Subject: Patrol robot for stations

Hello,

We sell inspection equipment to railway station operators, and to university labs that build on the same machines. Staff now walk platforms and concourses at night to record what has changed. We want a robot that does this on two legs with a wheel on each, balancing as it rolls and scanning in 3D. We expect to sell 400 a year.

It works indoors and under station roofs, in dust and among people. It must pass a 700 mm door, stay under 750 mm tall on patrol, cross 20 mm thresholds, and keep its deck level on 5° ramps in any direction. The deck should rise and sink by at least 200 mm, so that the scanner sees under seats and over counters. We need 2.5 m/s, 90 minutes on a charge, and batteries that staff can swap without tools.

The deck carries 10 kg, of which our scanning kit and a tablet take 2 kg. With those two on board the robot should weigh no more than 26 kg, so that two people can lift it.

The scanner runs on 24 V and has a 65 x 65 mm foot with four M3 threads, 48 x 36 mm apart. The kit plugs into the deck through a D-sub connector of shell size B. The tablet is 255 x 165 x 7 mm. We change the scanner every year or two; the base and the tablet stay.

It will lose power or fall over some day, and its skin should survive that. A stop button within reach from behind must cut all drives. The supply must stay below 60 V DC, also when braking, and no cable may hang from the legs.

Parts and assembly should cost us no more than 9,000 euros, scanning kit included.

Regards,
Purchasing, inspection products

## Design

## What the legs must carry

My mass estimate is 29 kg: 11.3 for the body with kit and tablet, and 8.9 for each side. Another 8 kg of payload makes 37 kg, or 37 x 9.81 / 2 = 181 N under each wheel.

- **Knee:** in the deepest crouch the axle lies 192 mm ahead of the knee: 181 x 0.192 = 35 N m.
- **Hip roll:** the tyre's middle stands 192 mm outboard of the roll axis: again 35 N m, less what the leg's own weight takes off.
- **Wheel on a 5° ramp:** 37 x 9.81 x sin 5° x 0.0925 / 2 = 1.5 N m.
- **Wheel on a 20 mm threshold:** the edge lies 57 mm ahead of the axle: 181 x 0.057 = 10.4 N m.

Knee and roll need the same torque, so one drive of 40 N m rated and 120 N m peak serves all six leg joints. That is 2,400 equal drives a year instead of several small series, and the cost aim decides it.

## Two 200 mm links, three joints and a wheel

With equal links of 200 mm and a knee that works from 33° to 143°, hip and axle are 114 to 379 mm apart. On patrol the hip stands at 372 mm and the antenna's top at 677 mm.

| Choice | Taken | Set aside | Why |
|---|---|---|---|
| Hip | roll and pitch | pitch only | On a 5° cross fall the legs differ by 564 x tan 5° = 49 mm. Without roll, the wheels would stand 5° off square to the ground, and the track could not widen against a push |
| Knee drive | on the hip axis | in the knee | Motor and output bearing alone weigh 0.7 kg; at the knee they would swing with the thigh and land first in a kneel |
| Knee transmission | rod on 34 mm levers | toothed belt | At that radius a belt pulls 120 / 0.034 = 3.5 kN, too much for one as narrow as the 10 mm rod |
| Gearing | stepped planets, 21.75:1 | plain planetary | See below |
| Falls | buffers on the frame | thicker shells | A blow would still go through the skin |

The knee drive at the hip costs width. From the centre line, 107 mm reach to the pitch drive's face, 117 to the knee drive's, 34 to the shank's outer face and 42 to the tyre's. That is 600 mm in all, which the door allows.

## Torque from a 112 mm drive

The motor has an air gap of about Ø85 and a stack of 20 mm. At 10 kPa of shear, a fair continuous figure for a sealed motor, it gives 2π x 0.0425² x 0.02 x 10,000 = 2.3 N m. The joint's 40 N m therefore needs at least 18:1. A plain planetary with a 12-tooth sun would need a ring of over 200 teeth, 143 mm across at module 0.7.

Stepped planets solve this. The sun drives planets of 60 teeth, and a pinion of 20 in each rolls in a ring of 83: 1 + (60/12)(83/20) = 21.75. At 96 % efficiency, 1.92 and 5.75 N m become 40 and 120 N m. At 4,200 rpm the joint turns at 193 rpm.

The pitch joint hangs on its output bearing alone: 181 N acts 179 mm outboard, which tilts it with 32 N m. Hence a crossed roller bearing. The hip carrier is held at both ends, by the roll drive and by a trunnion in the rear bulkhead.

## The rod near its dead centres

The lever stands at 34° to 144° to the rod. At 34° the peak gives 120 / (0.034 x sin 34°) = 6.3 kN. Full-complement needle cups rated at 13 kN static carry it, on Ø12 pins held at both ends.

A crank on the output bearing alone would be tilted by that pull. A bridge over the crank holds a second bearing, 35 mm from the first. The rod pulls 21.5 mm from the output bearing, so the bridge takes 61 %, or 3.85 kN. Metal stops stand 3° beyond each joint's working range, and a rubber bumper meets the folding shank first.

## Frame, falls and loss of power

Two 8 mm bulkheads, a cross-braced spine, a top plate and a keel form the frame. The shells carry only themselves and what is fitted in or on them. Four polyurethane buffers stand under the bulkheads. Two more, under chin and tail, stand on an 8 mm crash frame that leads a blow to the bulkheads' tops.

The 8 kg beyond kit and tablet could fall on someone if they lay loose. They are screwed to four M4 steel pillars, 112 x 22 mm apart, that come up through the deck ahead of the pedestal. A landing that spends 60 J on the four feet, over 12.5 mm, presses them down with 60 / 0.0125 x 8 / 37 = 1.04 kN on average, and with at least twice that, 2.1 kN, at the end of the buffers' stroke. That acts 36 mm ahead of where the top plate narrows to two strips of 16 x 3 mm, and 75 N m would bend these at 1,560 MPa, eight times what 5052 bears. Hence a milled bracket under each strip, screwed to the front bulkhead: its 10 mm arm sees 240 MPa, the least at which 6061-T6 yields, so it must become deeper: 12 mm would bring 167 MPa, and a landing with the full load must prove it.

There are no brakes. Without power the drivers are to short their windings, so that the robot sinks. A free drop from full stretch, 380 mm, would bring 37 x 9.81 x 0.38 = 138 J, and the four feet take 60 J, so the shorted motors must absorb the rest. The short must close by itself on a board without supply, and a tethered drop at 37 kg must prove it.

## Under 60 V, and no cable to catch

Twelve cells in series reach 50.4 V when full. Fourteen would reach 58.8 V and leave no room for braking. Above 53 V two 1 ohm resistors in parallel burn 53² / 0.5 = 5.6 kW; both knees at peak torque and full speed return 2 x 120 x 20 = 4.8 kW. All six joints would return 14.4 kW, and at 60 V the resistors burn only 60² / 0.5 = 7.2 kW. Each driver therefore cuts its braking back evenly from 54 V, to none at 58 V: the rail then settles at 56.2 V, where 6.3 kW are returned and burnt. Two packs slide in from the rear and latch.

Leads reach pitch and knee drives through the hollow trunnion. The hip pitches through 300°, so the knee's lead lies in a flat coil between a Ø32 waist and a Ø90 sleeve. Even wound tight, it bends at 19 mm radius. The wheel's lead runs on inside thigh, shank and axle.

## How the pieces are made at 400 robots a year

| Pieces | Material | Process | What it asks of the shape |
|---|---|---|---|
| Thighs, shanks, carriers, cranks, rods | aluminium 7075-T6 | milled | inside corners round for the cutter |
| Necks | aluminium 7075-T6 | turned, milled | radial holes drilled in a jig |
| Drive housings | aluminium 6061-T6 | turned, milled | round seats |
| Sun, planets, pinions | 16MnCr5 | hobbed, case-hardened | a neck on the sun for the hob |
| Ring gear | 42CrMo4 | broached, nitrided | open at both ends |
| Crank and lever pins | 100Cr6 | turned, hardened, ground | a round or an undercut at each shoulder, for the grinding wheel |
| Bulkheads, spine, load brackets | aluminium 6061-T6 | milled from plate | round corners in pockets and windows |
| Top plate, keel, port panel | aluminium 5052-H32 | laser-cut | flat |
| Shells, decks, guards | PC-ABS | injection moulded | 0.6° of draft or more on the main walls |
| Pedestal, mapping head | PA12 | nylon powder printing | no draft |

The skin is the same on every robot, so its moulds pay. The scanner changes every year or two, so pedestal and head get no moulds. Castings for the legs would need a tool for each hand and give up the strength of 7075. Motors, bearings, cells, computers and sensors are bought.

## Assembly and service

The roll drives go on the front bulkhead, then come carriers, pitch drives, spine, rear bulkhead, top plate with the load's brackets and pillars, keel and crash frame. Each leg is built as a unit; its knee drive's screws are tightened only once the bridge is on, so that the drive centres on it. Shells, deck, kit and batteries follow. A leg comes off by twelve radial screws and the plugs in the neck, a wheel, once the shank's covers are off, by four screws and a plug.

## Check against the brief

- **Door and height:** met on patrol, 600 and 677 mm; at full stretch the antenna would reach 777 mm.
- **Deck travel:** met, 239 mm below the 750 mm limit, 266 mm in all.
- **Ramps:** leg travel (49 of 239 mm) and wheel torque (1.5 of 5 N m rated) suffice; balancing is to be tested.
- **Thresholds:** to be tested. 10.4 N m is asked of 15 N m peak, and that rating means 38 kPa in the hub motor's gap, so its maker must confirm it.
- **Speed:** 310 rpm gives 3.0 m/s; to be tested under load.
- **90 minutes:** to be tested; 432 Wh allow 288 W on average.
- **Battery swap:** met; two latches, worked by finger and thumb, hold each pack.
- **Payload:** standing torque is 35 of 40 N m at the knee; moving and landing with 10 kg are to be tested. The 8 kg beyond kit and tablet have four threaded pillars, which stand on the frame.
- **Mass:** missed, about 29 kg against 26. Six full-size drives and metal legs are the price of the torque. Does the buyer accept 29 kg, 14.5 for each lifter? If not, 3 kg must come off drives and legs, at a cost in torque, of which knee and roll still need 34 x 9.81 / 2 x 0.192 = 32 N m.
- **Scanner, tablet and plug:** met: M3 holes 48 x 36 mm apart, 24 V, a tray for 255 x 165 x 7 mm, shell B.
- **Dust:** missed; drives and wheels have seals, and the body's vents 2 mm fleece filters, with which the computer's cooling is to be tested, but the knee linkage is open, and so are the air slots of pedestal and mapping head. The linkage's needle cups need seals, with more room than the 0.5 mm now on each side of the rod; how much wider crank, lever and thigh then become is to be worked out. The slots need filters too.
- **Among people:** not shown; the open knee can close on a hand with up to 120 N m, so a guard or a torque limit is to be worked out.
- **Falls:** missed; unless the short closes without supply, a loss of power can bring 138 J onto feet that take 60 J, and the circuit for it is to be worked out. Falls on the buffers are to be tested; these cover feet, chin and tail, but not the scanning head, which needs a guard. The single buffer at chin or tail takes 15 J, or 37 kg over 15 / (37 x 9.81) = 41 mm; toppling from patrol height brings far more, so it must grow.
- **Stop button:** met in that it cuts all eight drives; its reach is open. It is on the rear face, 371 mm above the floor on patrol, where ISO 13850 recommends at least 600: may staff stoop for it, or must it move up? After the cut the robot is to sink; until the short closes without supply, it may drop freely instead.
- **Below 60 V:** the brake switches at 53 V, and the drivers cut their braking back from 54 V; the overshoot, and hips and knees braking together, are to be tested. The cut-back may cost balance, so how the controller keeps the return below 54² / 0.5 = 5.8 kW is to be worked out.
- **No hanging cables on the legs:** met; they run inside the legs, but for short bows at the hip, held at both ends.
- **9,000 euros:** not costed; parts and assembly must be priced before release. The common drive, the moulded skin and the untooled kit serve it.

One more trade-off: the encoders sit on the rotors and fix a joint only within 360 / 21.75 = 16.6°. The robot must start from a known kneel.

The model that follows doesn't have the self-closing short, the linkage's seals, the slots' filters, the deeper bracket arms, the guards or the larger end buffers yet. All hold up its release, as do the buyer's answers on mass and stop button.

design.py (build123d, millimetres) builds the pieces and their assembly, and ends with product, the parts list, where each made piece names the folder of its shop programs. Its other words: bodies: what moves as one, the first standing still; joins: how the copies of a body hold; joints: a tree, each at 0 in the pose drawn; stops: copies that meet at the end of a range; loops: pins that close a linkage; couples: gears, screws, belts and cables; rolls: how it runs on the floor; cables: drawn only; order: each copy with the way it comes from, and how far; show: about six seconds of the product at work; along: threaded on before the wire is fixed; bends: pressed aside as the other moves; yearly: how many are made in a year; spec: the ratings, loads, sizes and flows of such a product; drives: what moves each axis; tools: tool points with their payload; balances: it walks, flies, swims or balances. Part 1 of 6:

FILE: design.py
"""Wheel-legged inspection robot: an eight-axis wheeled biped with a mapping unit and a tablet on its deck."""

import math
from functools import cache

from build123d import *


# ---------------------------------------------------------------- axes: x forward, y left, z up
LINK = 200
WHEEL_D = 185
THIGH_LEAN, SHANK_LEAN = 41, 50  # from plumb, knee to the rear
KNEE_ANGLE = 180 - THIGH_LEAN - SHANK_LEAN
KNEE_FOLDED, KNEE_OPEN = 33, 143
ROLL_RANGE, PITCH_FORWARD, PITCH_REARWARD = 45, 105, 195
OVERRUN = 3  # the metal stops stand so many degrees beyond the controller's ranges
KNEE_X = -LINK * math.sin(math.radians(THIGH_LEAN))
KNEE_Z = WHEEL_D / 2 + LINK * math.cos(math.radians(SHANK_LEAN))
HIP_Z = KNEE_Z + LINK * math.cos(math.radians(THIGH_LEAN))
ROLL_Y = 90
ROLL_FACE_X, PITCH_FACE_Y, KNEE_FACE_Y = 80, 107, 224  # the output faces of the three drives

# ---------------------------------------------------------------- fits and threads
SLIP, PRESS, SNUG, BOND, LEAD = 0.04, 0.03, 0.02, 0.06, 0.4  # on diameter: play of a pilot, grip of a press fit and of a bearing ring, glue gap; lead-in chamfer
RING_GRIP = {5: 0.005, 11: 0.008, 15: 0.01, 30: -0.01, 70: -0.02, 86: -0.02}  # by diameter, as k5 and N7 give; the trunnion slides in, and the thin crossed roller is g5 and H7
PILOT_PLAY = 0.12  # of a drive in its recess, and of its tail in cover or neck
PITCHES = {2: 0.4, 2.5: 0.45, 3: 0.5, 4: 0.7, 5: 0.8, 8: 1.25}
CLEAR = {2.5: 2.9, 3: 3.4, 4: 4.5, 5: 5.5, 8: 9}
DOWEL_D, DOWEL_L, DOWEL_TIGHT, DOWEL_FREE = 4, 10, 3.98, 4.05
HEAD_ROOM, SMALL_LEAD = {3: 6, 4: 7.5, 5: 9.5}, 0.3  # counterbores; the lead-in of a small seat
PILOT_SMALL = 2.3  # for the thread-forming screws 2.9
WALL, DRAFT, RIB = 2.5, 0.6, 1.4  # of shells and covers; the least draft of a moulding, in degrees; the tip of its ribs
SHUT_OFF, INSIDE_R = 4, 1  # the lean of a step in a mould's parting, in degrees; the round in a moulding's inside corners
EDGE_BREAK = 0.3  # of the plates that are too long for the tumbler
LEAD_D, WHEEL_LEAD_D = 6, 5  # the leads that carry power and bus to a leg drive, and on to a wheel


def circle_of(count, diameter, start=0.0):
    """Points evenly spaced on a circle."""
    return [polar(diameter / 2, start + 360 * k / count) for k in range(count)]


def polar(radius, angle, centre=(0, 0)):
    return centre[0] + radius * math.cos(math.radians(angle)), centre[1] + radius * math.sin(math.radians(angle))


def both(*points):
    """The points and their mirror images across y = 0."""
    return [(x, side * y) for x, y in points for side in (-1, 1)]


def closed(half):
    """The whole outline from its half at y >= 0."""
    return [*half, *[(x, -y, *rest) for x, y, *rest in reversed(half) if y]]


def seat(bearing):
    """The bore that a bearing's outer ring is pressed into."""
    return bearing[1] - RING_GRIP.get(bearing[1], SNUG)


def journal(bearing):
    """The shaft that its inner ring is pressed onto."""
    return bearing[0] + RING_GRIP.get(bearing[0], SNUG)


CENTRE = [(0, 0)]

# ---------------------------------------------------------------- leg drive: z = 0 is the output face, the motor lies below
DRIVE_D, MOTOR_D, DRIVE_BORE = 112, 102, 96
MOUNT_PCD, MOUNT_LIP_D, MOUNT_LIP, MOUNT_RECESS, BEARING_LIP = 104, 81, 5, 2, -11
MOUNT_HOLES, MOUNT_DOWEL, CLOSING_HOLES = circle_of(8, MOUNT_PCD, 22.5), circle_of(1, MOUNT_PCD), circle_of(2, MOUNT_PCD, 90)
CLOSING_SEAT, MOUNT_THREAD, CLOSING_THREAD, DOWEL_DEPTH = -3.5, 10, 9, 6
OUTPUT_PCD, OUTPUT_HUB_D, SPIGOT_D, SPIGOT_H, SPIGOT_ROOM = 48, 76, 30, 2, 2.2
OUTPUT_HOLES, OUTPUT_DOWEL, OUTPUT_DOWEL_FLOOR = circle_of(6, OUTPUT_PCD, 30), circle_of(1, OUTPUT_PCD, 180), -8
CROSS_ROLLER, ROTOR_BEARING, TIP_BEARING, PLANET_NEEDLES = (70, 86, 8), (15, 28, 7), (5, 11, 5), (6, 10, 12)  # bore, outside, width
OUTER_SHIM, INNER_SHIM, SHIM_T, RING_CLAMP = (MOUNT_LIP_D, 85.8), (70.2, 75), 0.5, 0.02  # ground to suit their bearing, they leave each ring so proud that lip and hub clamp it
ROLLER_BACK = RING_CLAMP - CROSS_ROLLER[2]
ROLLER_SEAT = ROLLER_BACK - SHIM_T
SUN_MODULE, SUN_TEETH, PLANET_TEETH, SHIFT, BACKLASH = 0.7, 12, 60, 0.3, 0.04
RING_MODULE, PINION_TEETH, RING_SHIFT = 0.8, 20, 0.5  # the planets are stepped: the sun drives each, and a pinion in it rolls in the ring
PLANET_PCD = SUN_MODULE * (SUN_TEETH + PLANET_TEETH)
RING_TEETH = PINION_TEETH + round(PLANET_PCD / RING_MODULE)
PLANET_SPIN = RING_TEETH / PINION_TEETH
RATIO, EFFICIENCY, MOTOR_RATED, MOTOR_PEAK = 1 + PLANET_SPIN * PLANET_TEETH / SUN_TEETH, 0.96, 1.92, 5.75  # the torques in N m
PLANET_PINS = circle_of(3, PLANET_PCD)
PILLARS, PILLAR_D, PILLAR_THREAD, THRUST_D = circle_of(3, 55.5, 60), 9, 6, 13
CARRIER_D, FLANGE_BACK, PLATE_FRONT, PLATE_BACK, END_FLOAT = 80, BEARING_LIP, -25.5, -29.5, 0.2
PLATE_D, PLATE_BORE, TIP_RELIEF_D, TIP_RELIEF, FLANGE_RECESS = 64.5, 28, 8.5, -5, -3.5  # the ring gear passes over the plate
GEAR_FRONT, GEAR_BACK, RING_FRONT, RING_BACK = -11.5, -25, -18.5, -21.5
PLANET_BACK, RING_FACE = -16.5, -17  # the planets lie before the ring's teeth
SUN_BACK, SUN_END, SUN_ROOM, SUN_SHANK_D, PIN_L = -26, -45, -47, 8, 28
SUN_NECK_D, SUN_NECK_R, SUN_COLLAR_D = 7, 1, 10  # the hob runs out over the neck; the collar stops on the rotor frame
STATOR_D, STATOR_BORE, STACK_FRONT, STACK_BACK, WINDING = 84, 50, -37, -57, 3
YOKE_D, YOKE_BORE, YOKE_FRONT, ROTOR_FRONT, ROTOR_WEB = 94, 89, -31.5, -30.5, -33.5
WEB_FRONT, WEB_BACK, BOARD_SEAT, ROTOR_END = -61, -64, -66.5, -63.7
MAGNET_D, MAGNET_H, MAGNET_SEAT_D = 6, 2.5, 6.1
TAIL_D, TAIL_BORE, TAIL_END = 94, 75, -74.5
GLAND_D, GLAND_L = 95.5, 1.4  # the O-ring lies at the root of the tail, in the mouth of cover or neck, so that no screw hole passes over it
RADIAL_Z, RADIAL_ANGLES, COVER_ANGLES = -70.7, range(15, 360, 30), range(45, 360, 90)  # the neck takes all twelve screws, a cover four
DRAW = 0.05  # the countersinks lie so much further from the mouth than the threads, so that the cone heads draw the joint's faces together
TAIL_DOWELS, TAIL_DOWEL_DEPTH = circle_of(2, 85, 90), 5  # they clock the knee drive in the neck, between its flutes
COVER_FLOOR, COVER_BACK, COVER_CLOCK, EXIT_Z, EXIT = -81.7, -83.7, -22.5, -78.1, (20, 9.4, 2.2)  # the cover's window passes the lead's XT60 plug, 16 x 8.2
EXIT_FACE, COVER_HOLES = Plane((-MOTOR_D / 2, 0, COVER_FLOOR + EXIT[1] / 2), x_dir=(0, -1, 0), z_dir=(-1, 0, 0)), [angle - COVER_CLOCK for angle in COVER_ANGLES]
BOARD_T, DRIVER_D, DRIVER_HOLES, DRIVER_HOLE_D, BOARD_HOLE_D = 1.6, 74, circle_of(3, 68, 90), 2.7, 3.2
PHASE_ANGLES, PHASE_HOLE_D, PHASE_PAD_R, PHASE_WIRE_D, THERMISTOR_Y = (248, 270, 292), 7, 27, 2.15, -33
PHASE_HOLES, PHASE_WIRES = ([polar(radius, angle) for angle in PHASE_ANGLES] for radius in (31, PHASE_PAD_R))
POWER_PADS, POWER_PAD_D, WHEEL_OUTLET, LIGHTS_PLUG = [(-4.5, 23), (4.5, 23)], 3, (9.5, 11.5), (-20.5, 22.5)  # on the driver board: the pigtail's pads, and two headers
BOARD_FACE, BOARD_SEAT_D, THERMAL_PAD, THERMAL_PAD_Y = BOARD_SEAT - BOARD_T, 62, (42, 10), -16  # the pad leads the bridge's heat into the housing's web
WALL_POCKET, WALL_POCKET_ARC = (47, 53.5), 24  # pockets lighten both housings' walls between the screws: their inner and outer radius, and the arc between their ends' centres
GEAR_POCKETS, GEAR_POCKET_FLOOR, MOTOR_POCKETS, MOTOR_POCKET_FLOOR = (45, 135, 180, 225, 315), -2.5, (0, 45, 135, 180, 225, 315), -39
ROTOR_WINDOWS, ROTOR_WINDOW_D = circle_of(6, 54), 20

GEAR_HOUSING = [
    (seat(CROSS_ROLLER) / 2, 0, LEAD), (DRIVE_D / 2 - PILOT_PLAY / 2, 0, 0.5), (DRIVE_D / 2 - PILOT_PLAY / 2, RING_FRONT, 0.3), (DRIVE_BORE / 2, RING_FRONT, LEAD),
    (DRIVE_BORE / 2, BEARING_LIP), (MOUNT_LIP_D / 2, BEARING_LIP), (MOUNT_LIP_D / 2, ROLLER_SEAT), (seat(CROSS_ROLLER) / 2, ROLLER_SEAT)]
RING_TIP_D, RING_PILOT_D = RING_MODULE * (RING_TEETH - 2 + 2 * RING_SHIFT), DRIVE_BORE - 0.1
RING_WINDOWS, RING_WINDOW_D = circle_of(24, 83.5), 8.5
RING_BLANK = [
    (RING_TIP_D / 2, RING_FACE), (RING_PILOT_D / 2, RING_FACE, SMALL_LEAD), (RING_PILOT_D / 2, RING_FRONT), (DRIVE_D / 2 - 0.1, RING_FRONT),
    (DRIVE_D / 2 - 0.1, RING_BACK), (RING_PILOT_D / 2, RING_BACK), (RING_PILOT_D / 2, GEAR_BACK, LEAD), (RING_TIP_D / 2, GEAR_BACK)]
MOTOR_HOUSING_OUTSIDE = [
    (DRIVE_BORE / 2, RING_BACK, LEAD), (DRIVE_D / 2 - 0.1, RING_BACK, 0.3), (DRIVE_D / 2 - 0.1, -38), (MOTOR_D / 2, -53), (MOTOR_D / 2, WEB_BACK, 0.3),
    (TAIL_D / 2 - PILOT_PLAY / 2, WEB_BACK), (TAIL_D / 2 - PILOT_PLAY / 2, TAIL_END, LEAD), (TAIL_BORE / 2, TAIL_END, 0.3), (TAIL_BORE / 2, BOARD_SEAT),
    (BOARD_SEAT_D / 2, BOARD_SEAT), (BOARD_SEAT_D / 2, WEB_BACK),
    (12.5, WEB_BACK), (12.5, WEB_FRONT), (seat(ROTOR_BEARING) / 2, WEB_FRONT), (seat(ROTOR_BEARING) / 2, WEB_FRONT + ROTOR_BEARING[2], LEAD),
    (21, WEB_FRONT + ROTOR_BEARING[2]), (21, STACK_FRONT)]
MOTOR_HOUSING = [
    *MOTOR_HOUSING_OUTSIDE, (STATOR_BORE / 2 - BOND / 2, STACK_FRONT, LEAD), (STATOR_BORE / 2 - BOND / 2, STACK_BACK), (27, STACK_BACK), (27, WEB_FRONT),
    (DRIVE_BORE / 2, WEB_FRONT)]
END_COVER = [
    (TAIL_D / 2, WEB_BACK - GLAND_L, 0.3), (GLAND_D / 2, WEB_BACK - GLAND_L), (GLAND_D / 2, WEB_BACK, LEAD), (MOTOR_D / 2, WEB_BACK, 0.3),
    (MOTOR_D / 2, COVER_BACK, 1.5), (0, COVER_BACK), (0, COVER_FLOOR), (TAIL_D / 2, COVER_FLOOR)]
FLANGE_FRONT = [
    (0, FLANGE_RECESS), (11, FLANGE_RECESS), (11, SPIGOT_H, 0.3), (SPIGOT_D / 2 - SLIP / 2, SPIGOT_H, LEAD), (SPIGOT_D / 2 - SLIP / 2, 0),
    (journal(CROSS_ROLLER) / 2, 0, LEAD),
    (journal(CROSS_ROLLER) / 2, ROLLER_SEAT), (INNER_SHIM[1] / 2, ROLLER_SEAT), (INNER_SHIM[1] / 2, -10), (CARRIER_D / 2, -10, 0.3)]
ROTOR_FRAME = [
    (SUN_SHANK_D / 2, SUN_BACK, LEAD), (7, SUN_BACK, 0.3), (7, ROTOR_FRONT), (YOKE_D / 2, ROTOR_FRONT), (YOKE_D / 2, YOKE_FRONT), (YOKE_BORE / 2 - BOND / 2, YOKE_FRONT),
    (YOKE_BORE / 2 - BOND / 2, ROTOR_WEB, 0.3), (9, ROTOR_WEB), (9, WEB_FRONT + ROTOR_BEARING[2]), (journal(ROTOR_BEARING) / 2, WEB_FRONT + ROTOR_BEARING[2]),
    (journal(ROTOR_BEARING) / 2, ROTOR_END, 0.8), (MAGNET_SEAT_D / 2, ROTOR_END), (MAGNET_SEAT_D / 2, ROTOR_END + MAGNET_H), (0, ROTOR_END + MAGNET_H),
    (0, SUN_ROOM), (SUN_SHANK_D / 2, SUN_ROOM)]
SUN_TIP_D, PLANET_TIP_D = SUN_MODULE * (SUN_TEETH + 2 + 2 * SHIFT), SUN_MODULE * (PLANET_TEETH + 2 - 2 * SHIFT)
PINION_TIP_D = RING_MODULE * (PINION_TEETH + 2 + 2 * RING_SHIFT)
SUN_BLANK = [
    (0, FLANGE_BACK + TIP_BEARING[2]), (journal(TIP_BEARING) / 2, FLANGE_BACK + TIP_BEARING[2], 0.3), (journal(TIP_BEARING) / 2, GEAR_FRONT),
    (SUN_TIP_D / 2, GEAR_FRONT, 0.3), (SUN_TIP_D / 2, RING_FACE), (SUN_NECK_D / 2, RING_FACE), (SUN_NECK_D / 2, GEAR_BACK), (SUN_COLLAR_D / 2, GEAR_BACK),
    (SUN_COLLAR_D / 2, SUN_BACK), (SUN_SHANK_D / 2 + PRESS / 2, SUN_BACK), (SUN_SHANK_D / 2 + PRESS / 2, SUN_END, LEAD), (0, SUN_END)]
PLANET_BORE = PLANET_NEEDLES[1] - PRESS / 2  # N6, in hardened steel
PLANET_WINDOWS, PLANET_WINDOW_D, PLANET_CUP_Z = circle_of(8, 28), 7, (GEAR_FRONT + GEAR_BACK - PLANET_NEEDLES[2]) / 2
SPLINE_D, SPLINE_BORE = 17, 15.4  # the pinion's teeth run on, turned down, as the spline that carries and times the planet; its light grip leaves the needles their play
GEAR_CASE, GEAR_GRINDING = 0.2, 0.06  # the depth of the case, which leaves the fine teeth a tough core; what is ground off a seat afterwards
PLANET_BLANK = [
    (SPLINE_BORE / 2, GEAR_FRONT), (PLANET_TIP_D / 2, GEAR_FRONT, 0.3), (PLANET_TIP_D / 2, PLANET_BACK, 0.3), (SPLINE_BORE / 2, PLANET_BACK, 0.3)]
PINION_BLANK = [
    (PLANET_BORE / 2, GEAR_FRONT, 0.3), (SPLINE_D / 2 + SNUG / 2, GEAR_FRONT, LEAD), (SPLINE_D / 2 + SNUG / 2, PLANET_BACK), (PINION_TIP_D / 2, PLANET_BACK),
    (PINION_TIP_D / 2, GEAR_BACK, 0.3), (PLANET_BORE / 2, GEAR_BACK, 0.3)]

# ---------------------------------------------------------------- hip carrier: x on the roll axis, z outward on the pitch axis
CARRIER_SEAT = PITCH_FACE_Y - ROLL_Y
CARRIER_FACE, CARRIER_RING_D, CARRIER_RING_BACK, CARRIER_PAD_BACK = CARRIER_SEAT + MOUNT_LIP, 122, -24, -31
PAD_X, PAD_HALF, NOTCH_X, NOTCH_HALF, CARRIER_GAP = 72, 36, 66, 32, DRIVE_D + 2  # the pitch drive comes in sideways through the gap
TRUNNION_BEARING, TRUNNION_BORE, TRUNNION_SHOULDER_D, TRUNNION_LIP_D, BORE_FLARE = (30, 42, 7), 24, 33.5, 38, 0.5  # the bore passes a lead's plug
TRUNNION_BUSH_L, LEADS_APART = 5, 7  # the bush grips both leads side by side, so that they bend at rest and twist only in the body
SCREW_ACCESS_D = 9  # the roll screws and their driver go straight through the rear pad
ROLL_SCREWS = [(x, y) for x, y in OUTPUT_HOLES if y < CARRIER_SEAT]  # the sixth would lie behind the pitch drive's lip
PITCH_CLOCK, ROLL_CLOCK = 22.5, {-1: -90, 1: 135}  # turn the drives' lead exits toward the trunnion and toward the middle
LEAD_SLOT_X, LEAD_SLOT = -61, (50, 9)
ROLL_STOP_HEAD = 13  # the head of a cap screw in the rear bulkhead, which the carrier's face meets at both ends of its roll
ROLL_STOP_R = (CARRIER_FACE + ROLL_STOP_HEAD / 2) / math.cos(math.radians(ROLL_RANGE + OVERRUN))

# ---------------------------------------------------------------- neck: z = 0 on the pitch drive's flange
NECK_L = KNEE_FACE_Y - PITCH_FACE_Y
NECK_D, NECK_RING, NECK_MOUTH, NECK_SHOULDER = 99, 40.5, NECK_L + WEB_BACK, NECK_L + TAIL_END - 0.5
FLUTES, FLUTE_D, NOTCHES, NOTCH_D = circle_of(6, 123, -120)[:5], 36, circle_of(12, 108), 8  # the lead leaves, under its duct, in the place of the sixth flute
WAIST_D, WAIST_BORE, COIL_ROOM, NECK_SHELF, NECK_SEAT = 32, 16, (11.5, 19.5), 25.5, 5.5  # the knee's lead is coiled round the waist
COIL_R, COIL_PITCH, COIL_ANGLES = 37.6, 6.5, range(225, 946, 45)  # the coil's first radius, and what it loses in a turn; it closes on the waist at one stop and opens to the sleeve at the other
STOP_ROOF = COIL_ROOM[0] - 1  # a flange as wide as the lug shuts the coil off from the track of lug and tooth
NECK_SLOTS, NECK_SLOT, NECK_EXIT_Z, NECK_EXIT_D = both((0, 23.1)), (17, 14, 3.2), 35.5, 11.5  # each passes a lead's plug
CLAMP_BORE, CLAMP_SLIT, CLAMP_GRIP, SHELF_CLAMP_LEAN = LEAD_D - 0.3, 0.5, 0.1, 35  # a soft clamp holds each end of the coil
LUG_D, TOOTH_D, STOP_ARC = 86.8, 79.2, (360 - PITCH_FORWARD - PITCH_REARWARD) / 2 - OVERRUN  # a lug on the neck meets a tooth in the sleeve
TOOTH_ANGLE, STOP_ROOT_R = 270 - (PITCH_REARWARD - PITCH_FORWARD) / 2, 1.6
NECK = [
    (0, SPIGOT_ROOM), (SPIGOT_D / 2, SPIGOT_ROOM), (SPIGOT_D / 2, 0, LEAD), (OUTPUT_HUB_D / 2, 0, 0.3), (OUTPUT_HUB_D / 2, NECK_SEAT), (LUG_D / 2, NECK_SEAT),
    (LUG_D / 2, COIL_ROOM[0]), (WAIST_D / 2, COIL_ROOM[0]), (WAIST_D / 2, COIL_ROOM[1]), (NECK_D / 2, COIL_ROOM[1], 0.5),
    (NECK_D / 2, NECK_RING), (MOTOR_D / 2, NECK_RING, 1), (MOTOR_D / 2, NECK_MOUTH, 0.3), (GLAND_D / 2, NECK_MOUTH, LEAD), (GLAND_D / 2, NECK_MOUTH - GLAND_L),
    (TAIL_D / 2, NECK_MOUTH - GLAND_L, 0.3), (TAIL_D / 2, NECK_SHOULDER), (40, NECK_SHOULDER), (40, NECK_SHELF), (WAIST_BORE / 2, NECK_SHELF), (WAIST_BORE / 2, NECK_SEAT),
    (0, NECK_SEAT)]
SLEEVE_D, SLEEVE_BORE, SLEEVE_FOOT_D, SLEEVE_SEAT, SLEEVE_END = 96, 90, 112.5, MOUNT_LIP + 5, COIL_ROOM[1] - 0.5
SLEEVE_HOLES, SLEEVE_SLOT_FLOOR, SLEEVE_SLOT = circle_of(8, MOUNT_PCD), SLEEVE_SEAT + 0.5, (22, 10)  # one slot for each hand, between two screws and at 45 degrees to the wall
SLEEVE_ENTRY = {hand: Plane((*polar((SLEEVE_D + SLEEVE_BORE) / 4, -19 * hand), (SLEEVE_SLOT_FLOOR + SLEEVE_END) / 2), x_dir=(*polar(1, 116 * hand), 0), z_dir=(0, 0, hand))
                for hand in (1, -1)}
SLEEVE_OUTSIDE = [(SLEEVE_FOOT_D / 2, MOUNT_LIP, 0.3), (SLEEVE_FOOT_D / 2, SLEEVE_SEAT, 0.5), (SLEEVE_D / 2, SLEEVE_SEAT), (SLEEVE_D / 2, SLEEVE_END, 0.5),
                  (SLEEVE_BORE / 2, SLEEVE_END, LEAD)]
KNEE_PLUG, WHEEL_PLUG = (16, 8, 16), (10, 22)  # in-line pairs: width, height and length of a half; diameter and length of a half
LEAD_RING_R, KNEE_PLUG_ANGLE, DIAPHRAGM = 24, 80, (79.6, 1, 9)  # where lead and pair lie in the neck; the diaphragm's diameter, thickness and hole

# ---------------------------------------------------------------- thigh: x from the knee to the hip, z = 0 on the knee drive's face
HIP = (LINK, 0)
THIGH_IN, THIGH_FLOOR, THIGH_SPLIT, COVER_INSIDE, LEG_OUT = -MOUNT_RECESS, MOUNT_LIP, 23, 28, 34
TIP_R, DRUM_D, DRUM_BORE, HUB_BORE, OPENING = 15, 126, 121, 112.4, 53
THIGH_TOP = [(146, 54), (30, 37)]
THIGH_UNDER = [(26, -11), (42, -10), (106, -34), (131, -25)]
THIGH_SCREWS, THIGH_BOSS_D, THIGH_SCREW_SEAT = [(58, -11.5), (94, -25), (119, -24.5), (110, 44.3), (132, 47.5)], 9, 3.5
COVER_DOWELS, COVER_DOWEL = [(48, -5.5), (106, -26)], (6, 16)  # they carry the outer knee bearing's load from the cover into the tray
THIGH_ROOM = [  # between the walls, open round the knee
    (175, 37), (146, 50.7, 6), (64, 39.6), (64, 60), (-30, 60), (-30, -30), (40, -30), (41.5, 1.5, 4), (56, 0, 4), (70, -17, 6), (122, -18.5, 6), (135, -14.5, 3), (175, -37.3)]
THIGH_PANEL = [(57, 8, 5), (74, -13, 5), (126, -13, 5), (130, 37.5, 5), (57, 34, 5)]  # where floor and cover are thin, and the wheel's lead lies in a loop
GUIDE_WALL, GUIDE_ROOF, GUIDE_T, GUIDE_SCREWS = ((44, 9.5), (141, 11)), 8, 1.5, [(52, 24), (136, 27)]  # the guide keeps that lead from the rod
BUMPER_SPAN, BUMPER_Z, BUMPER_KEY, BUMPER_KEY_D = (6, 32), (6, 21), [(144, -29)], 9  # from and to where along the top of the shank's hump it bears
ANVIL_SPAN, ANVIL_ROOT = (7, 18), (90, -28)  # the metal stop behind the bumper, down the hump's slope
PANEL_FLOOR, COVER_THREAD = 1, 6.5
THIGH_LEAD_HOLE, THIGH_LEAD_HOLE_D = [(LINK - 62.5, 0)], 11
LAMPS, LAMP, LAMP_FLOOR = [(88.5 + 12.5 * k, -5.5) for k in range(3)], 8, 31.5
GUARD_T, GUARD_WALL, GUARD_LIP, GUARD_RETURN, GUARD_EDGE = 1.5, 2, 28, 143, [(-3, -20), (0, 0), (8, 4), (35, 24), (149, 42)]
LEVER, LEVER_ANGLE, EYE_R, ROD_W, ROD_Z = 34, 88, 11, 10, 12.5  # the lever stands 34 to 144 degrees to the rod, which carries 6.3 kN at most
ROD_NEEDLES, KNEE_NEEDLES, SIDE_PLAY = (12, 16, 10), (16, 22, 12), 0.5  # full-complement cups, static rating 13 and 20 kN
KNEE_CUPS, KNEE_BOSS_END = (THIGH_FLOOR - KNEE_NEEDLES[2], LEG_OUT - 1 - KNEE_NEEDLES[2]), THIGH_FLOOR - KNEE_NEEDLES[2] - 1  # one in each cheek, 28 apart
KNEE_SPACER, KNEE_FLOAT = (16.2, 26, 1), 0.05  # the thrust washer on each side of the shank
KNEE_RECESS_D, KNEE_GRIP = KNEE_SPACER[1] + 0.6, (THIGH_FLOOR + KNEE_SPACER[2] + KNEE_FLOAT, KNEE_CUPS[1] - KNEE_SPACER[2] - KNEE_FLOAT)
CRANK_ARM, CRANK_SEAT, CRANK_ROOM_D, CRANK_POST_R, CRANK_TOP = 2.5, 6.5, 92, 12, 30.5
CRANK_HUB_D, CRANK_FOOT, CRANK_STEP = 62, 4, (13, 25.8)  # on the axis the outer cheek is stepped down, under the bridge
JOURNAL_Z, BRIDGE_CUP_Z, BRIDGE_BOSS_R, BRIDGE_WEB_R, BRIDGE_REACH = (5, 36), 26.2, 12, 26, (46, 56.5)  # the crank's outer bearing
BRIDGE_FOOT_W, BRIDGE_SEAT, BRIDGE_THREAD, BRIDGE_DOWEL_DEPTH, BRIDGE_RELIEF_D = 22, 26.3, 11, 9, 38
BRIDGE_DOWELS, BRIDGE_SCREWS = ([(way * sum(BRIDGE_REACH) / 2, y) for way in (-1, 1)] for y in (6, -5.5))
BRIDGE = [(26, -17, 6), (BRIDGE_REACH[1], -BRIDGE_FOOT_W / 2, 2), (BRIDGE_REACH[1], BRIDGE_FOOT_W / 2, 2), (44, BRIDGE_FOOT_W / 2, 3), (17, -5.5, 6)]  # clear of the crank at both stops
CRANK_FORK_ANGLE = 90 - (KNEE_ANGLE + LEVER_ANGLE - KNEE_OPEN - OVERRUN)  # the slot's floor on each side of the post lies along the rod of the open knee
CRANK_FORK = [(0, LEVER - EYE_R - 2.5), *[(side * CRANK_FORK_ANGLE, LEVER * math.cos(math.radians(CRANK_FORK_ANGLE)) - ROD_W / 2 - 1) for side in (-1, 1)]]
DRUM_IN, DRUM_FLOOR, DRUM_SKIN, DRUM_OUT, DRUM_SCREW_Z, DRUM_SCREWS, DRUM_THREAD = -14, 31, 35, 38, 13, (-90, 0, 90), 5.5
RING_OUT_D, RING_IN_D, RING_T, LED_RING, DISC_D, DISC_T = 108, 88, 3, (104, 92, 2.5), 79, 1.5
RING_SEAT, LED_FLOOR, RING_LEADS, RING_LEAD_D = DRUM_OUT - RING_T, DRUM_OUT - RING_T - LED_RING[2], both(polar(49, 160)), 4  # a hole for each hand
DRUM = [
    (DRUM_BORE / 2, DRUM_IN, LEAD), (DRUM_D / 2, DRUM_IN, 0.8), (DRUM_D / 2, DRUM_OUT, 1.5), (DISC_D / 2 + 0.5, DRUM_OUT), (DISC_D / 2 + 0.5, DRUM_OUT - DISC_T),
    (BRIDGE_BOSS_R + 1, DRUM_OUT - DISC_T), (BRIDGE_BOSS_R + 1, DRUM_SKIN), (42, DRUM_SKIN), (42, DRUM_FLOOR), (DRUM_BORE / 2 - 1, DRUM_FLOOR), (DRUM_BORE / 2 - 1, THIGH_SPLIT), (DRUM_BORE / 2, THIGH_SPLIT)]
COLLAR_IN, COLLAR_END, COLLAR_GRIP = -37, DRUM_IN - 0.2, DRIVE_D / 2 - 0.05
DUCT, DUCT_WALL, DUCT_SPAN = (19.5, 9.4), 1.5, (-89, THIGH_IN - 0.3)  # its width and height, and where it begins and ends
CRANK_PIN_END = DRUM_SKIN - SIDE_PLAY  # the drum over its head keeps it in
CRANK_PIN = [
    (0, CRANK_ARM), (ROD_NEEDLES[0] / 2, CRANK_ARM, LEAD), (ROD_NEEDLES[0] / 2, CRANK_TOP), (7.25, CRANK_TOP), (7.25, CRANK_PIN_END, LEAD), (0, CRANK_PIN_END)]
CRANK_JOURNAL = [(0, JOURNAL_Z[0]), (ROD_NEEDLES[0] / 2, JOURNAL_Z[0], LEAD), (ROD_NEEDLES[0] / 2, JOURNAL_Z[1], LEAD), (0, JOURNAL_Z[1])]
PIN_FOOT_D, PIN_END, PIN_CLIP, CLIP_ROOM, CLIP_FLOOR = 10, 3.2, (8, 16, 1), 19, 2.6  # the lever pin's clip: groove, outside and thickness to DIN 6799; its track in the thigh
AXLE_RACE, AXLE_STUB_D, AXLE_END, AXLE_THREAD = (KNEE_CUPS[0] + 0.3, LEG_OUT - 1.3), 12, LEG_OUT + 0.2, 14  # its end screw's head shields the outer cup
KNEE_AXLE = [
    (0, AXLE_RACE[0]), (KNEE_NEEDLES[0] / 2, AXLE_RACE[0], 0.5), (KNEE_NEEDLES[0] / 2, AXLE_RACE[1], 0.5), (AXLE_STUB_D / 2, AXLE_RACE[1]), (AXLE_STUB_D / 2, AXLE_END, 0.3),
    (0, AXLE_END)]

# ---------------------------------------------------------------- shank: x from the knee to the wheel, z as in the thigh
AXLE = (LINK, 0)
SHANK_IN, SHANK_REBATE, SHANK_HUB_R, KNEE_BOSS_R = THIGH_FLOOR + SIDE_PLAY, COVER_INSIDE - SIDE_PLAY, 40, 17.5
SHANK_LEVER_ANGLE = KNEE_ANGLE + LEVER_ANGLE
LEVER_PIN = polar(LEVER, SHANK_LEVER_ANGLE)
SHANK_UNDER = [(-26, -22, 4), (13, -41, 6), (110, -29, 6), (137, -8, 10), (153, -8, 10)]
SHANK_TOP = [(160, 33, 4), (120, 29, 3), (91, 0, 7), (28, -8, 8)]
SHANK_RIDGE, SHANK_BEVEL = [(-60, -24), (14, -25), (73, -16)], 1.2
FORK = [(90 + KNEE_FOLDED - OVERRUN, 12.9), (153, 19.4)]  # the slot for the rod and its eye has two floors: the direction of each, and how far it is from the knee
FORK_BREAK = [polar(8.3, FORK[0][0])], 14  # where the knee's recess meets the slot, it is opened so that no feather edge is left
LEVER_ROOT = polar(KNEE_BOSS_R, 78)
PIN_SHOULDER, PIN_GROOVE, PIN_UNDERCUT = ROD_Z - SIDE_PLAY, (SHANK_IN - PIN_CLIP[2] - 0.05, SHANK_IN), (9.4, 1)  # shoulder and clip hold the lever pin on the inner cheek
LEVER_PIN_SECTION = [
    (0, PIN_END), (PIN_FOOT_D / 2, PIN_END, SMALL_LEAD), *[(d / 2, z) for d, z in zip((PIN_FOOT_D, PIN_CLIP[0], PIN_CLIP[0], PIN_FOOT_D), sorted(PIN_GROOVE * 2))],
    (PIN_FOOT_D / 2, PIN_SHOULDER - PIN_UNDERCUT[1]), (PIN_UNDERCUT[0] / 2, PIN_SHOULDER - PIN_UNDERCUT[1]), (PIN_UNDERCUT[0] / 2, PIN_SHOULDER),
    (ROD_NEEDLES[0] / 2, PIN_SHOULDER, SMALL_LEAD), (ROD_NEEDLES[0] / 2, SHANK_REBATE, SMALL_LEAD), (0, SHANK_REBATE)]
STOP_SPAN, STOP_TOP = (23, 35), ROD_Z - 1  # the lug in the thigh that the lever's flank meets: from and to where along that flank, and its height
SHANK_POCKET = [  # the hump's wall is thick, for the thigh's bumper and anvil
    (31, -35.5, 6), (108.5, -25.7, 6), (136, -4.5, 12), (185, -4.5, 0), (185, 16, 0), (159, 24.5, 6), (123.5, 21, 6), (95, -3, 10), (31, -11.2, 6)]
POCKET_FLOOR, HUB_POCKET_D, AXLE_BOSS_D = 24, 70, 38
SHANK_RELIEF, RELIEF_FLOOR = [  # where the outer face stands high, the pocket goes deeper
    (64, -30.5, 5.5), (108, -25, 5.5), (135.5, -3.8, 12), (174, -3.8, 5.5), (174, 18.8, 5.5), (159, 23.7, 5.5), (123.8, 20.3, 5.5)], 30
SHANK_SCREWS, SHANK_BOSS_D, SHANK_THREAD, SHEET_T = [(56, -31.5), (139, 26.5)], 9, 6, 1.5
HOUSING_BACK, HOUSING_WALL, HOUSING_BEVEL = -9, 2, 2  # the hub housing stands out on the shank's inner side
HOUSING_SCREWS = circle_of(2, 68, 90)
LEAD_NOTCH, LEAD_NOTCH_FLOOR = ((20, -6), (42, -22), 8), 21
SKID_T, SKID_W, SKID_SPAN = 2.5, 26, (0, 122)  # it runs round the shank's heel, which is lowest in a kneel
WHEEL_PLUG_AT, POCKET_LEAN, LEAD_Z = (84, -15.5), 7, 14  # the wheel's in-line pair lies along the pocket

# ---------------------------------------------------------------- wheel: z = 0 on the shank's outer face
WHEEL_BEARING, WHEEL_BEARING_Z, AXLE_BORE, AXLE_PILOT, AXLE_DISH_D = (30, 47, 9), (1, 12), 12, 5, 82
AXLE_HOLES, AXLE_DOWEL, AXLE_SCREW_THREAD, AXLE_FOOT, AXLE_FLARE = circle_of(4, 21, 45), circle_of(1, 21), 13, 0.2 - AXLE_PILOT, 1
TYRE_IN, TYRE_OUT, RIM_D, RIM_END, RIM_BORE, HUB_WALL, HUB_BOSS_D = 6, 42, 150, 33.5, 138, (7, 9.5), 55
HUB_STATOR_D, HUB_STATOR_BORE, HUB_STACK, HUB_WINDING, HUB_YOKE = 128, 90, (13, 28), 2.5, (12, 29)
AXLE_SHOULDER, AXLE_WEB, BOARD_POST_D, BOARD_POST_TOP = WHEEL_BEARING_Z[1] + WHEEL_BEARING[2], (21.5, 24), 6, 29
OUTLET_RELIEF, OUTLET_RELIEF_D, OUTLET_RELIEF_FLOOR = [(-WHEEL_OUTLET[0] - 7.5, WHEEL_OUTLET[1])], 22, 23  # under the driver board's highest header
RIM_HOLES, RIM_THREAD, HUB_COVER_IN, HUB_COVER_OUT, FACE_OUT = circle_of(5, 144, 28), 7, 34, 36, 41
FACE_D, FIELD_D, FIELD_Z, SPOKES, CAP_D, CAP_STEM_D, CAP_END, CAP_SEAT = 156, 132, 37.5, 5, 17, 10, 32.8, 39
FACE_SEAT, FACE_HOLLOW = FACE_OUT - 2, (138, 152)
WHEEL_HUB_OUTSIDE = [
    (seat(WHEEL_BEARING) / 2, WHEEL_BEARING_Z[0], LEAD), (HUB_BOSS_D / 2, WHEEL_BEARING_Z[0], 0.5), (HUB_BOSS_D / 2, HUB_WALL[0]), (RIM_D / 2 + 2, HUB_WALL[0], 0.3),
    (RIM_D / 2 + 2, HUB_WALL[0] + 2), (RIM_D / 2, HUB_WALL[0] + 2),
    (RIM_D / 2, RIM_END, 0.5), (RIM_BORE / 2, RIM_END, LEAD)]
WHEEL_HUB_SEATS = [
    (seat(WHEEL_BEARING) / 2, AXLE_SHOULDER, LEAD), (seat(WHEEL_BEARING) / 2, WHEEL_BEARING_Z[1]), (21, WHEEL_BEARING_Z[1]), (21, WHEEL_BEARING_Z[0] + WHEEL_BEARING[2]),
    (seat(WHEEL_BEARING) / 2, WHEEL_BEARING_Z[0] + WHEEL_BEARING[2])]
WHEEL_HUB = [*WHEEL_HUB_OUTSIDE, (RIM_BORE / 2, HUB_YOKE[0]), (66, HUB_YOKE[0]), (66, HUB_WALL[1]), (HUB_BOSS_D / 2, HUB_WALL[1]), (HUB_BOSS_D / 2, AXLE_SHOULDER),
             *WHEEL_HUB_SEATS]
AXLE_OUTSIDE = [
    (AXLE_BORE / 2, AXLE_FOOT, AXLE_FLARE), (WHEEL_BEARING[0] / 2 - 0.01, AXLE_FOOT, LEAD), (WHEEL_BEARING[0] / 2 - 0.01, AXLE_SHOULDER), (17.5, AXLE_SHOULDER),
    (17.5, AXLE_WEB[0]),
    (HUB_STATOR_BORE / 2 - BOND / 2, AXLE_WEB[0], LEAD), (HUB_STATOR_BORE / 2 - BOND / 2, HUB_STACK[1]), (46.5, HUB_STACK[1]), (46.5, HUB_STACK[1] + 1.5),
    (AXLE_DISH_D / 2, HUB_STACK[1] + 1.5, 0.3)]
WHEEL_AXLE = [*AXLE_OUTSIDE, (AXLE_DISH_D / 2, AXLE_WEB[1]), (AXLE_BORE / 2, AXLE_WEB[1], 2)]
WHEEL_SPACER_L = WHEEL_BEARING_Z[1] - WHEEL_BEARING_Z[0] - WHEEL_BEARING[2]
WHEEL_SPACER = [(15.1, 0), (17.5, 0), (17.5, WHEEL_SPACER_L), (15.1, WHEEL_SPACER_L)]
HUB_COVER = [
    (CAP_STEM_D / 2, HUB_COVER_IN), (64, HUB_COVER_IN), (64, RIM_END - 3.5), (RIM_BORE / 2 - SLIP / 2, RIM_END - 3.5, LEAD), (RIM_BORE / 2 - SLIP / 2, RIM_END),
    (RIM_D / 2, RIM_END),
    (RIM_D / 2, HUB_COVER_OUT, 0.3), (8, HUB_COVER_OUT), (8, CAP_SEAT), (CAP_STEM_D / 2, CAP_SEAT, SMALL_LEAD)]
HUB_SEAL_GROOVE, HUB_SEAL_ROOT_D = (RIM_END - 2.4, RIM_END - 1), 136.4
HUB_CAP = [
    (0, CAP_END + MAGNET_H), (MAGNET_SEAT_D / 2, CAP_END + MAGNET_H), (MAGNET_SEAT_D / 2, CAP_END), (CAP_STEM_D / 2 + PRESS / 2, CAP_END, LEAD),
    (CAP_STEM_D / 2 + PRESS / 2, CAP_SEAT),
    (CAP_D / 2, CAP_SEAT), (CAP_D / 2, FACE_OUT, 0.6), (0, FACE_OUT)]

# ---------------------------------------------------------------- body: x and y as the robot's, z = 0 on the hip axes
BELLY, RIM_Z, DECK_Z, STRIP_H = -61, 91, 115, 6
HALF_WIDTH, NOSE_X, TAIL_X, SHELL_X = 164, 250, -245, 82
FRONT_PLAN = [(NOSE_X, 112, 16), (131, HALF_WIDTH, 80)]
REAR_PLAN = [(-204, HALF_WIDTH, 40), (-265, 106, 25), (-269, 0, 300)]

NOSE_LEAN, FLANK_LEAN, CHIN = 7, 3, [(244, -22), (170, BELLY + 1)]  # both floors rise by 1 from the bulkheads, for draft
BLOCK_HALF, BLOCK_LEAN, BLOCK_HEEL, BRIM_Z = 118, 2, [(TAIL_X, -16), (-146, BELLY + 1)], 81
WEDGE_FOOT = [(-116, HALF_WIDTH - FLANK_LEAN, 25), (-150, 103, 25), (-154, 0, 300)]  # the rear plan, where it has swept down to the belly
FRONT_STRIP_X, REAR_STRIP_X, STRIP_PROUD, STRIP_W = 148, -218, 2.2, 7
RECESS = [(SHELL_X, 200, 0), (SHELL_X, 160, 10), (75, 134, 10), (58, 97, 10), (-55, 97, 10), (-68, 125, 10), (-SHELL_X, 160, 10), (-SHELL_X, 200, 0)]
SEAM = [(152, 102), (60, 141), (-50, 141), (-152, 102)]
SEAM_GAP, DECK_BLEND, FLAT_HALF, PANEL_LINE = 0.3, 24, 39, (1, 0.7)  # a line of that width and depth sets off the deck's flat middle
RECESS_BEVEL = 1.5  # the wall allows no more
RIB_X, RIB_Y, RIB_SPAN, RIB_T, RIB_FOOT = 112, 20, 170, 1.8, 108  # under the centre cover
DECK_FACETS = [  # three points on each, on the left side
    [(0, 0, DECK_Z), (50, 0, DECK_Z), (0, 50, DECK_Z)],
    [(0, FLAT_HALF, DECK_Z), (50, FLAT_HALF, DECK_Z), (0, 135, 111)],
    [(152, 0, DECK_Z), (152, 50, DECK_Z), (NOSE_X, 0, 95)],
    [(-170, 0, DECK_Z), (-170, 50, DECK_Z), (-269, 0, 95)],
    [(0, 135, 111), (50, 135, 111), (0, HALF_WIDTH, 92.5)],
    [(NOSE_X, 112, 92.5), (131, HALF_WIDTH, 92.5), (150, 103, 112.5)],
    [(-265, 106, 92.5), (-204, HALF_WIDTH, 92.5), (-186, 135, 111)]]
FRONT_DECK_SCREWS, REAR_DECK_SCREWS, DECK_SEAT = both((228, 87), (126, 146)), both((-130, 146), (-237, 67)), RIM_Z + 2.5
VENTS, VENT, VENT_X, VENT_Z, VENT_PITCH = 5, (3.2, 21), 164, 11, 6
VENT_FILTER = (35, 29, 2)  # length, height and thickness of the pad behind each row of vents
PORT_X, PORT, PORT_Z, PORT_PLUG_X, USB_SOCKETS = 189, (37, 96), 101, 180, both((200, 20))
PORT_SCREWS, PORT_SCALLOP, PORT_SCALLOP_D = both((200, 41)), [(PORT_X - 9, 0)], 30
DECK_SEAT_D, DECK_LEDGE, DECK_LEDGE_X = (10, 7), (6, 2), 90  # a sunk seat's outside and inside; the ledge under the centre cover: width, depth, and where it begins
BULKHEAD_T, BULKHEAD_HALF, PLATE_Z, PLATE_T, PLATE_HALF, KEEL_HALF = 8, 154, 83, 3, 66, 30
BULKHEAD_X = SHELL_X - BULKHEAD_T
TRUNNION_END = -BULKHEAD_X - TRUNNION_BEARING[2]
SKIRT_Y, SKIRT_FOOT = PLATE_HALF - 2, PLATE_Z + PLATE_T + 0.5  # of the centre cover's skirts
ROLL_AXES = [(-ROLL_Y, 0), (ROLL_Y, 0)]
ROLL_MOUNT_HOLES = [(axis + x, y) for axis, _ in ROLL_AXES for x, y in MOUNT_HOLES]
ROLL_DOWELS = [polar(MOUNT_PCD / 2, 90 - ROLL_CLOCK[side], (side * ROLL_Y, 0)) for side in (-1, 1)]
SHELL_SCREW_Z, SHELL_SCREW_Y, SHELL_OPENING, TAB = 40, 146, 151, (16, 3, 12)  # a shell's tabs lap over the bulkhead's side and lower edges: width, thickness and length
END_WALL, END_WALL_T = (128, 64), (3, 1.5)  # from this y and z outward the shells and decks close the body against the hip wells; a shell's is so thick at foot and rim
DECK_BOSS, LEDGE = (5.5, 16), (9, 2.2)  # the bosses for the deck's screws, diameter and depth of the hole, stand on ledges of this width and thickness
SPRUE_D, SHELL_SPRUES = 6, {1: (148, 0), -1: (-125, 30)}  # the sprue's stub under each shell is cut off level with the tabs
GATE_SUNK = 0.6  # a flat on the wheel face's edge keeps the gate's mark off the tyre
SPINE_T, SPINE_SCREWS, LUG_SCREWS, SPINE_DOWELS = 8, [(0, -40), (0, 8)], [(0, 66), (0, 76)], [(0, -26), (0, 42)]  # the upper two also hold the crash frame
SPINE_WINDOWS = [[(-52, -52, 7), (52, -52, 7), (0, 2, 7)], [(52, 74, 7), (-52, 74, 7), (0, 20, 7)], [(-61, 65, 7), (-61, -43, 7), (-9, 11, 7)], [(61, -43, 7), (61, 65, 7), (9, 11, 7)]]
CONTACTOR_AT, CONTACTOR, CONTACTOR_HOLES = (-40, -36), (40, 38, 40), [(-25, 0), (25, 0)]  # y and z on the rear bulkhead
CONTACTOR_THREADS = [(a - CONTACTOR_AT[0], b + CONTACTOR_AT[1]) for a, b in CONTACTOR_HOLES]
RESISTORS, RESISTOR, RESISTOR_HOLES = [(-20, 42), (20, 42)], (29, 49, 15), [(-10.7, -19.85), (10.7, 19.85)]  # the 50 W housing; on the front bulkhead, far from the cells
RESISTOR_THREADS, TERMINAL_REACH = [(y + a, z + b) for y, z in RESISTORS for a, b in RESISTOR_HOLES], 34
FRONT_POCKETS = [(20, 56, 18, -19), (72, 16, 96, 68)]  # length, width and centre, on each side
REAR_POCKETS, LONE_POCKET = [(50, 76, 33, 29), (72, 42, 99, 48), (58, 20, 112, -35)], (62, 30, 6.5, (-40, -31))  # the last lies across from the contactor
ROLL_STOPS = [(side * (ROLL_Y + ROLL_STOP_R), 0) for side in (-1, 1)]
KEEL_WINDOW, KEEL_WINDOW_X = (54, 34, 8), 34
PLATE_SCREWS, KEEL_SCREWS, FOOT_SCREWS, EDGE_THREAD = (-52, -12, 12, 52), (-18, 18), (119, 131), 10
PLATE_ENDS, PEDESTAL_SCREWS, PILLAR_L = (-214, 238), both((-32, 34), (60, 34)), 25
LOAD_X, LOAD_Y, LOAD_PILLAR_L, LOAD_PILLAR_ROOM = (118, 140), 56, 30, 8.4  # the load's pillars stand proud of the deck, so that it rests on the frame
LOAD_PILLARS, LOAD_THREADS = both(*[(x, LOAD_Y) for x in LOAD_X]), [(-LOAD_Y, 64), (LOAD_Y, 64)]
LOAD_LUG, LOAD_ARM, LOAD_BRACKET_T = 9, 10, 10  # the bracket under each pair: thickness of its lug, height of its arm, and width
LOAD_BRACKET = [
    (SHELL_X, PLATE_Z - 26, 1), (SHELL_X + LOAD_LUG, PLATE_Z - 26, 2), (SHELL_X + LOAD_LUG, PLATE_Z - LOAD_ARM, 3.2), (146, PLATE_Z - LOAD_ARM, 2), (146, PLATE_Z, 1),
    (SHELL_X, PLATE_Z, 1)]
POWER_X, POWER_BOARD, MOTION_X, MOTION_BOARD, BOARD_LIFT, BOARD_CORNER = -160, (100, 150), 14, (70, 50), 6, 3
POWER_HOLES, MOTION_HOLES = both((-45, 59), (-10, 59), (45, 59)), both((-31, 21), (23, 21))
POWER_EDGE, MOTION_EDGE, BOARD_TOP = POWER_X + POWER_BOARD[0] / 2, MOTION_X + MOTION_BOARD[0] / 2, PLATE_Z + PLATE_T + BOARD_LIFT + BOARD_T
INLET_Y, ROLL_OUTLET_Y, PITCH_OUTLET_X, KNEE_OUTLET_X, RANGER_PLUG_Y = 10, 30, 29, 6, 10  # the headers on the two boards' edges
STUDS = {"packs": (-3, 0), "drives": (6, -31), "resistor": (-3.5, 36)}  # screw terminals for the contactor's cables, and the middle of the resistor's two
POWER_PLUGS = {  # upright headers
    "stop": (-42, -6), "coil": (-8, -48), "motion": (-43, 16), "front strip": (-27, 68), "rear strip": (-43, 36), "computer": (-27, 48), "mapping unit": (-27, -48),
    "thermostats": (-9, 49), "right pack": (-33, -68), "left pack": (-37, 68)}
DOWN_THE_SLOT = [(POWER_EDGE, 96), (-98.5, 92), (-93.5, 81)]
COMPUTER_X, COMPUTER, COMPUTER_HOLES = 203, (70, 100, 38), both((-29, 43), (29, 43))
PLATE_SLOTS, PLATE_SLOT_W, POCKET_SKIN = [(POWER_X, 76), (-95, 20), (125, 64), (COMPUTER_X, 44)], 100, 2  # ways for air and cables, and the floor of the bulkheads' pockets
PLATE_FIXINGS, KEEL_FIXINGS = ([(way * (BULKHEAD_X + BULKHEAD_T / 2), y) for way in (1, -1) for y in row] for row in (PLATE_SCREWS, KEEL_SCREWS))
BOARD_FIXINGS = [*[(POWER_X + x, y) for x, y in POWER_HOLES], *[(MOTION_X + x, y) for x, y in MOTION_HOLES]]
COMPUTER_FIXINGS = [(COMPUTER_X + x, y) for x, y in COMPUTER_HOLES]
EDGES = Plane(origin=(0, 0, 0), x_dir=(1, 0, 0), z_dir=(0, 1, 0))  # the plane of the holes in a bulkhead's upper and lower edge
EDGE_THREADS = [  # plane, places, mouth and direction
    (EDGES, [(y, -BULKHEAD_T / 2) for y in PLATE_SCREWS], PLATE_Z, -1),
    (EDGES, [(y, -BULKHEAD_T / 2) for y in (*KEEL_SCREWS, *[side * y for side in (-1, 1) for y in (*FOOT_SCREWS, SHELL_SCREW_Y)])], BELLY, 1),
    *[(Plane.YZ, [(SHELL_SCREW_Z, BULKHEAD_T / 2)], side * BULKHEAD_HALF, -side) for side in (-1, 1)]]
CAMERA_Z, CAMERA, CAMERA_SCREWS, CAMERA_EAR, WINDOW = 12, (90, 25, 22), [(-51, 0), (51, 0)], 6, (84, 22, 2)
RANGERS, RANGER, RANGER_WINDOW = [(-50, 0), (50, 0)], (20, 14, 6), 7
BUFFER, BUFFER_BASE, FOOT_PLATE, FOOT_REACH = (25, 25), 5, (27, 24, 6), 9  # the soles lie lower than the pitch drives' covers can swing
FOOT_HOLES, FOOT_THREAD = [(0, y - sum(FOOT_SCREWS) / 2) for y in FOOT_SCREWS], [(FOOT_REACH, 0)]
FRAME_T, FRAME_BAR, FRAME_HEEL, HEEL_PLAY, LUG_T, STRUT_TOP, SEAT_W = 8, 10, 12, 0.2, 8, 61, 22  # the crash frame
FRAME_SEATS = {1: (227, CHIN), -1: (-223, BLOCK_HEEL)}  # where a buffer stands under chin and tail, and the slope that it stands on
FRAME_SLOT, SEAT_THREAD = (FRAME_T + 1, 57, 38), 8  # its way through each shell's floor: width, length at the root and round the seat
STOP_Z, STOP_D = -1, 16
NOSE_SLOPE = NOSE_LEAN / (RIM_Z - BELLY + 2)
NOSE = Plane((NOSE_X - NOSE_SLOPE * (RIM_Z + 1 - CAMERA_Z), 0, CAMERA_Z), x_dir=(0, 1, 0), z_dir=(1, 0, -NOSE_SLOPE))
CHIN_FACE = Plane(((CHIN[0][0] + CHIN[1][0]) / 2, 0, (CHIN[0][1] + CHIN[1][1]) / 2), x_dir=(0, 1, 0), z_dir=(CHIN[0][1] - CHIN[1][1], 0, CHIN[1][0] - CHIN[0][0]))
STOP_FACE = Plane((TAIL_X, 0, STOP_Z), x_dir=(0, -1, 0), z_dir=(-1, 0, 0))
DSUB, DSUB_W = (41.3, 47), 11  # D-sub shell B to IEC 60807-3: length of the body, pitch of the screws; width

# ---------------------------------------------------------------- battery: z = 0 at its face, z outward
BATTERY_Y, BATTERY_Z, BATTERY, BATTERY_WALL, BATTERY_NOSE, BATTERY_FACE_T, BAY_PLAY, BAY_WALL = 54, 39, (80, 76, 124), 2, 3, 2.5, 0.4, 1.8
PACK_BOARD_Y = 31
CELL_D, CELL_L, GUIDE_RIB, GUIDE_RIB_X, NOSE_LEAD_IN, MOUTH_LEAD_IN = 21, 70, (4, 1.5), 20, 2, 1  # the ribs lie off centre, so that a pack goes in one way up only
LATCH, LATCH_GAP, LATCH_Z, BARB, CATCH_PLAY = (14, 40, 3), 3, -16, 1.2, 0.5  # width, length and thickness of an arm; it stands outside the closed case
LATCH_OUT, SCALLOP = BATTERY[0] / 2 + LATCH_GAP + LATCH[2], (12, 22, 10)  # the scallops let finger and thumb reach the latches
WELL, WELL_WALL, WELL_Y, GAUGE_Y = (55, 37, 23.5), 1.5, -13, 21  # the fingers have the well's whole depth behind the handle
HANDLE, HANDLE_SCREWS, HANDLE_PILOT = (72, 10, 3), [(-31, 1), (31, 1)], 8
BATTERY_PLUG, PLUG_FLANGE, PLUG_SCREWS, PLUG_ENGAGED, BAY_END = (16, 8), (34, 12, 2), [(-12.5, 0), (12.5, 0)], 7.5, -BATTERY[2] - 13


def buffer_seat(way):
    """The plane, 1 outside the shell, that the chin's (1) or the tail's (-1) buffer stands on; its x points up the slope."""
    x, (high, low) = FRAME_SEATS[way]
    rise = Vector(high[0] - low[0], 0, high[1] - low[1])
    return Plane(Vector(low[0], 0, low[1]) + rise * ((x - low[0]) / rise.X), x_dir=rise, z_dir=(way * rise.Z, 0, -abs(rise.X))).offset(1)


FRAME_PLANE = Plane.XZ.offset(-FRAME_T / 2)


def in_frame(plane):
    """A plane of the body, as the crash frame sees it."""
    return Plane(FRAME_PLANE.location.inverse() * plane.location)


def battery_place(y):
    return Plane((TAIL_X, y, BATTERY_Z), x_dir=(0, -1, 0), z_dir=(-1, 0, 0))


# ---------------------------------------------------------------- mapping unit and tablet, in the body's frame
PEDESTAL_ENDS, PEDESTAL_HALF, PEDESTAL_WAIST, PEDESTAL_TOP, PEDESTAL_RECESS = (-54, 86), 62, 148, 185, (-14, 46, 10)
HEAD_PLATE, HEAD_PLATE_T, HEAD_X, HEAD_SCREWS = (112, 108), 4, 14, both((-30, 45), (59, 45))
HEAD_WINDOW = (74, 52, 8)
HEAD_Z, HEAD_TOP, HEAD_BASE_SCREWS = PEDESTAL_TOP + HEAD_PLATE_T, 256, both((-35.5, 14), (8, 39.5))
LIDAR_AT, LIDAR_TILT, LIDAR, LIDAR_HOLES = (31, 242.5), 17, (65, 39), both((-24, 18), (24, 18))
ANTENNA_X, ANTENNA_D, ANTENNA_H = -28, 40, 49
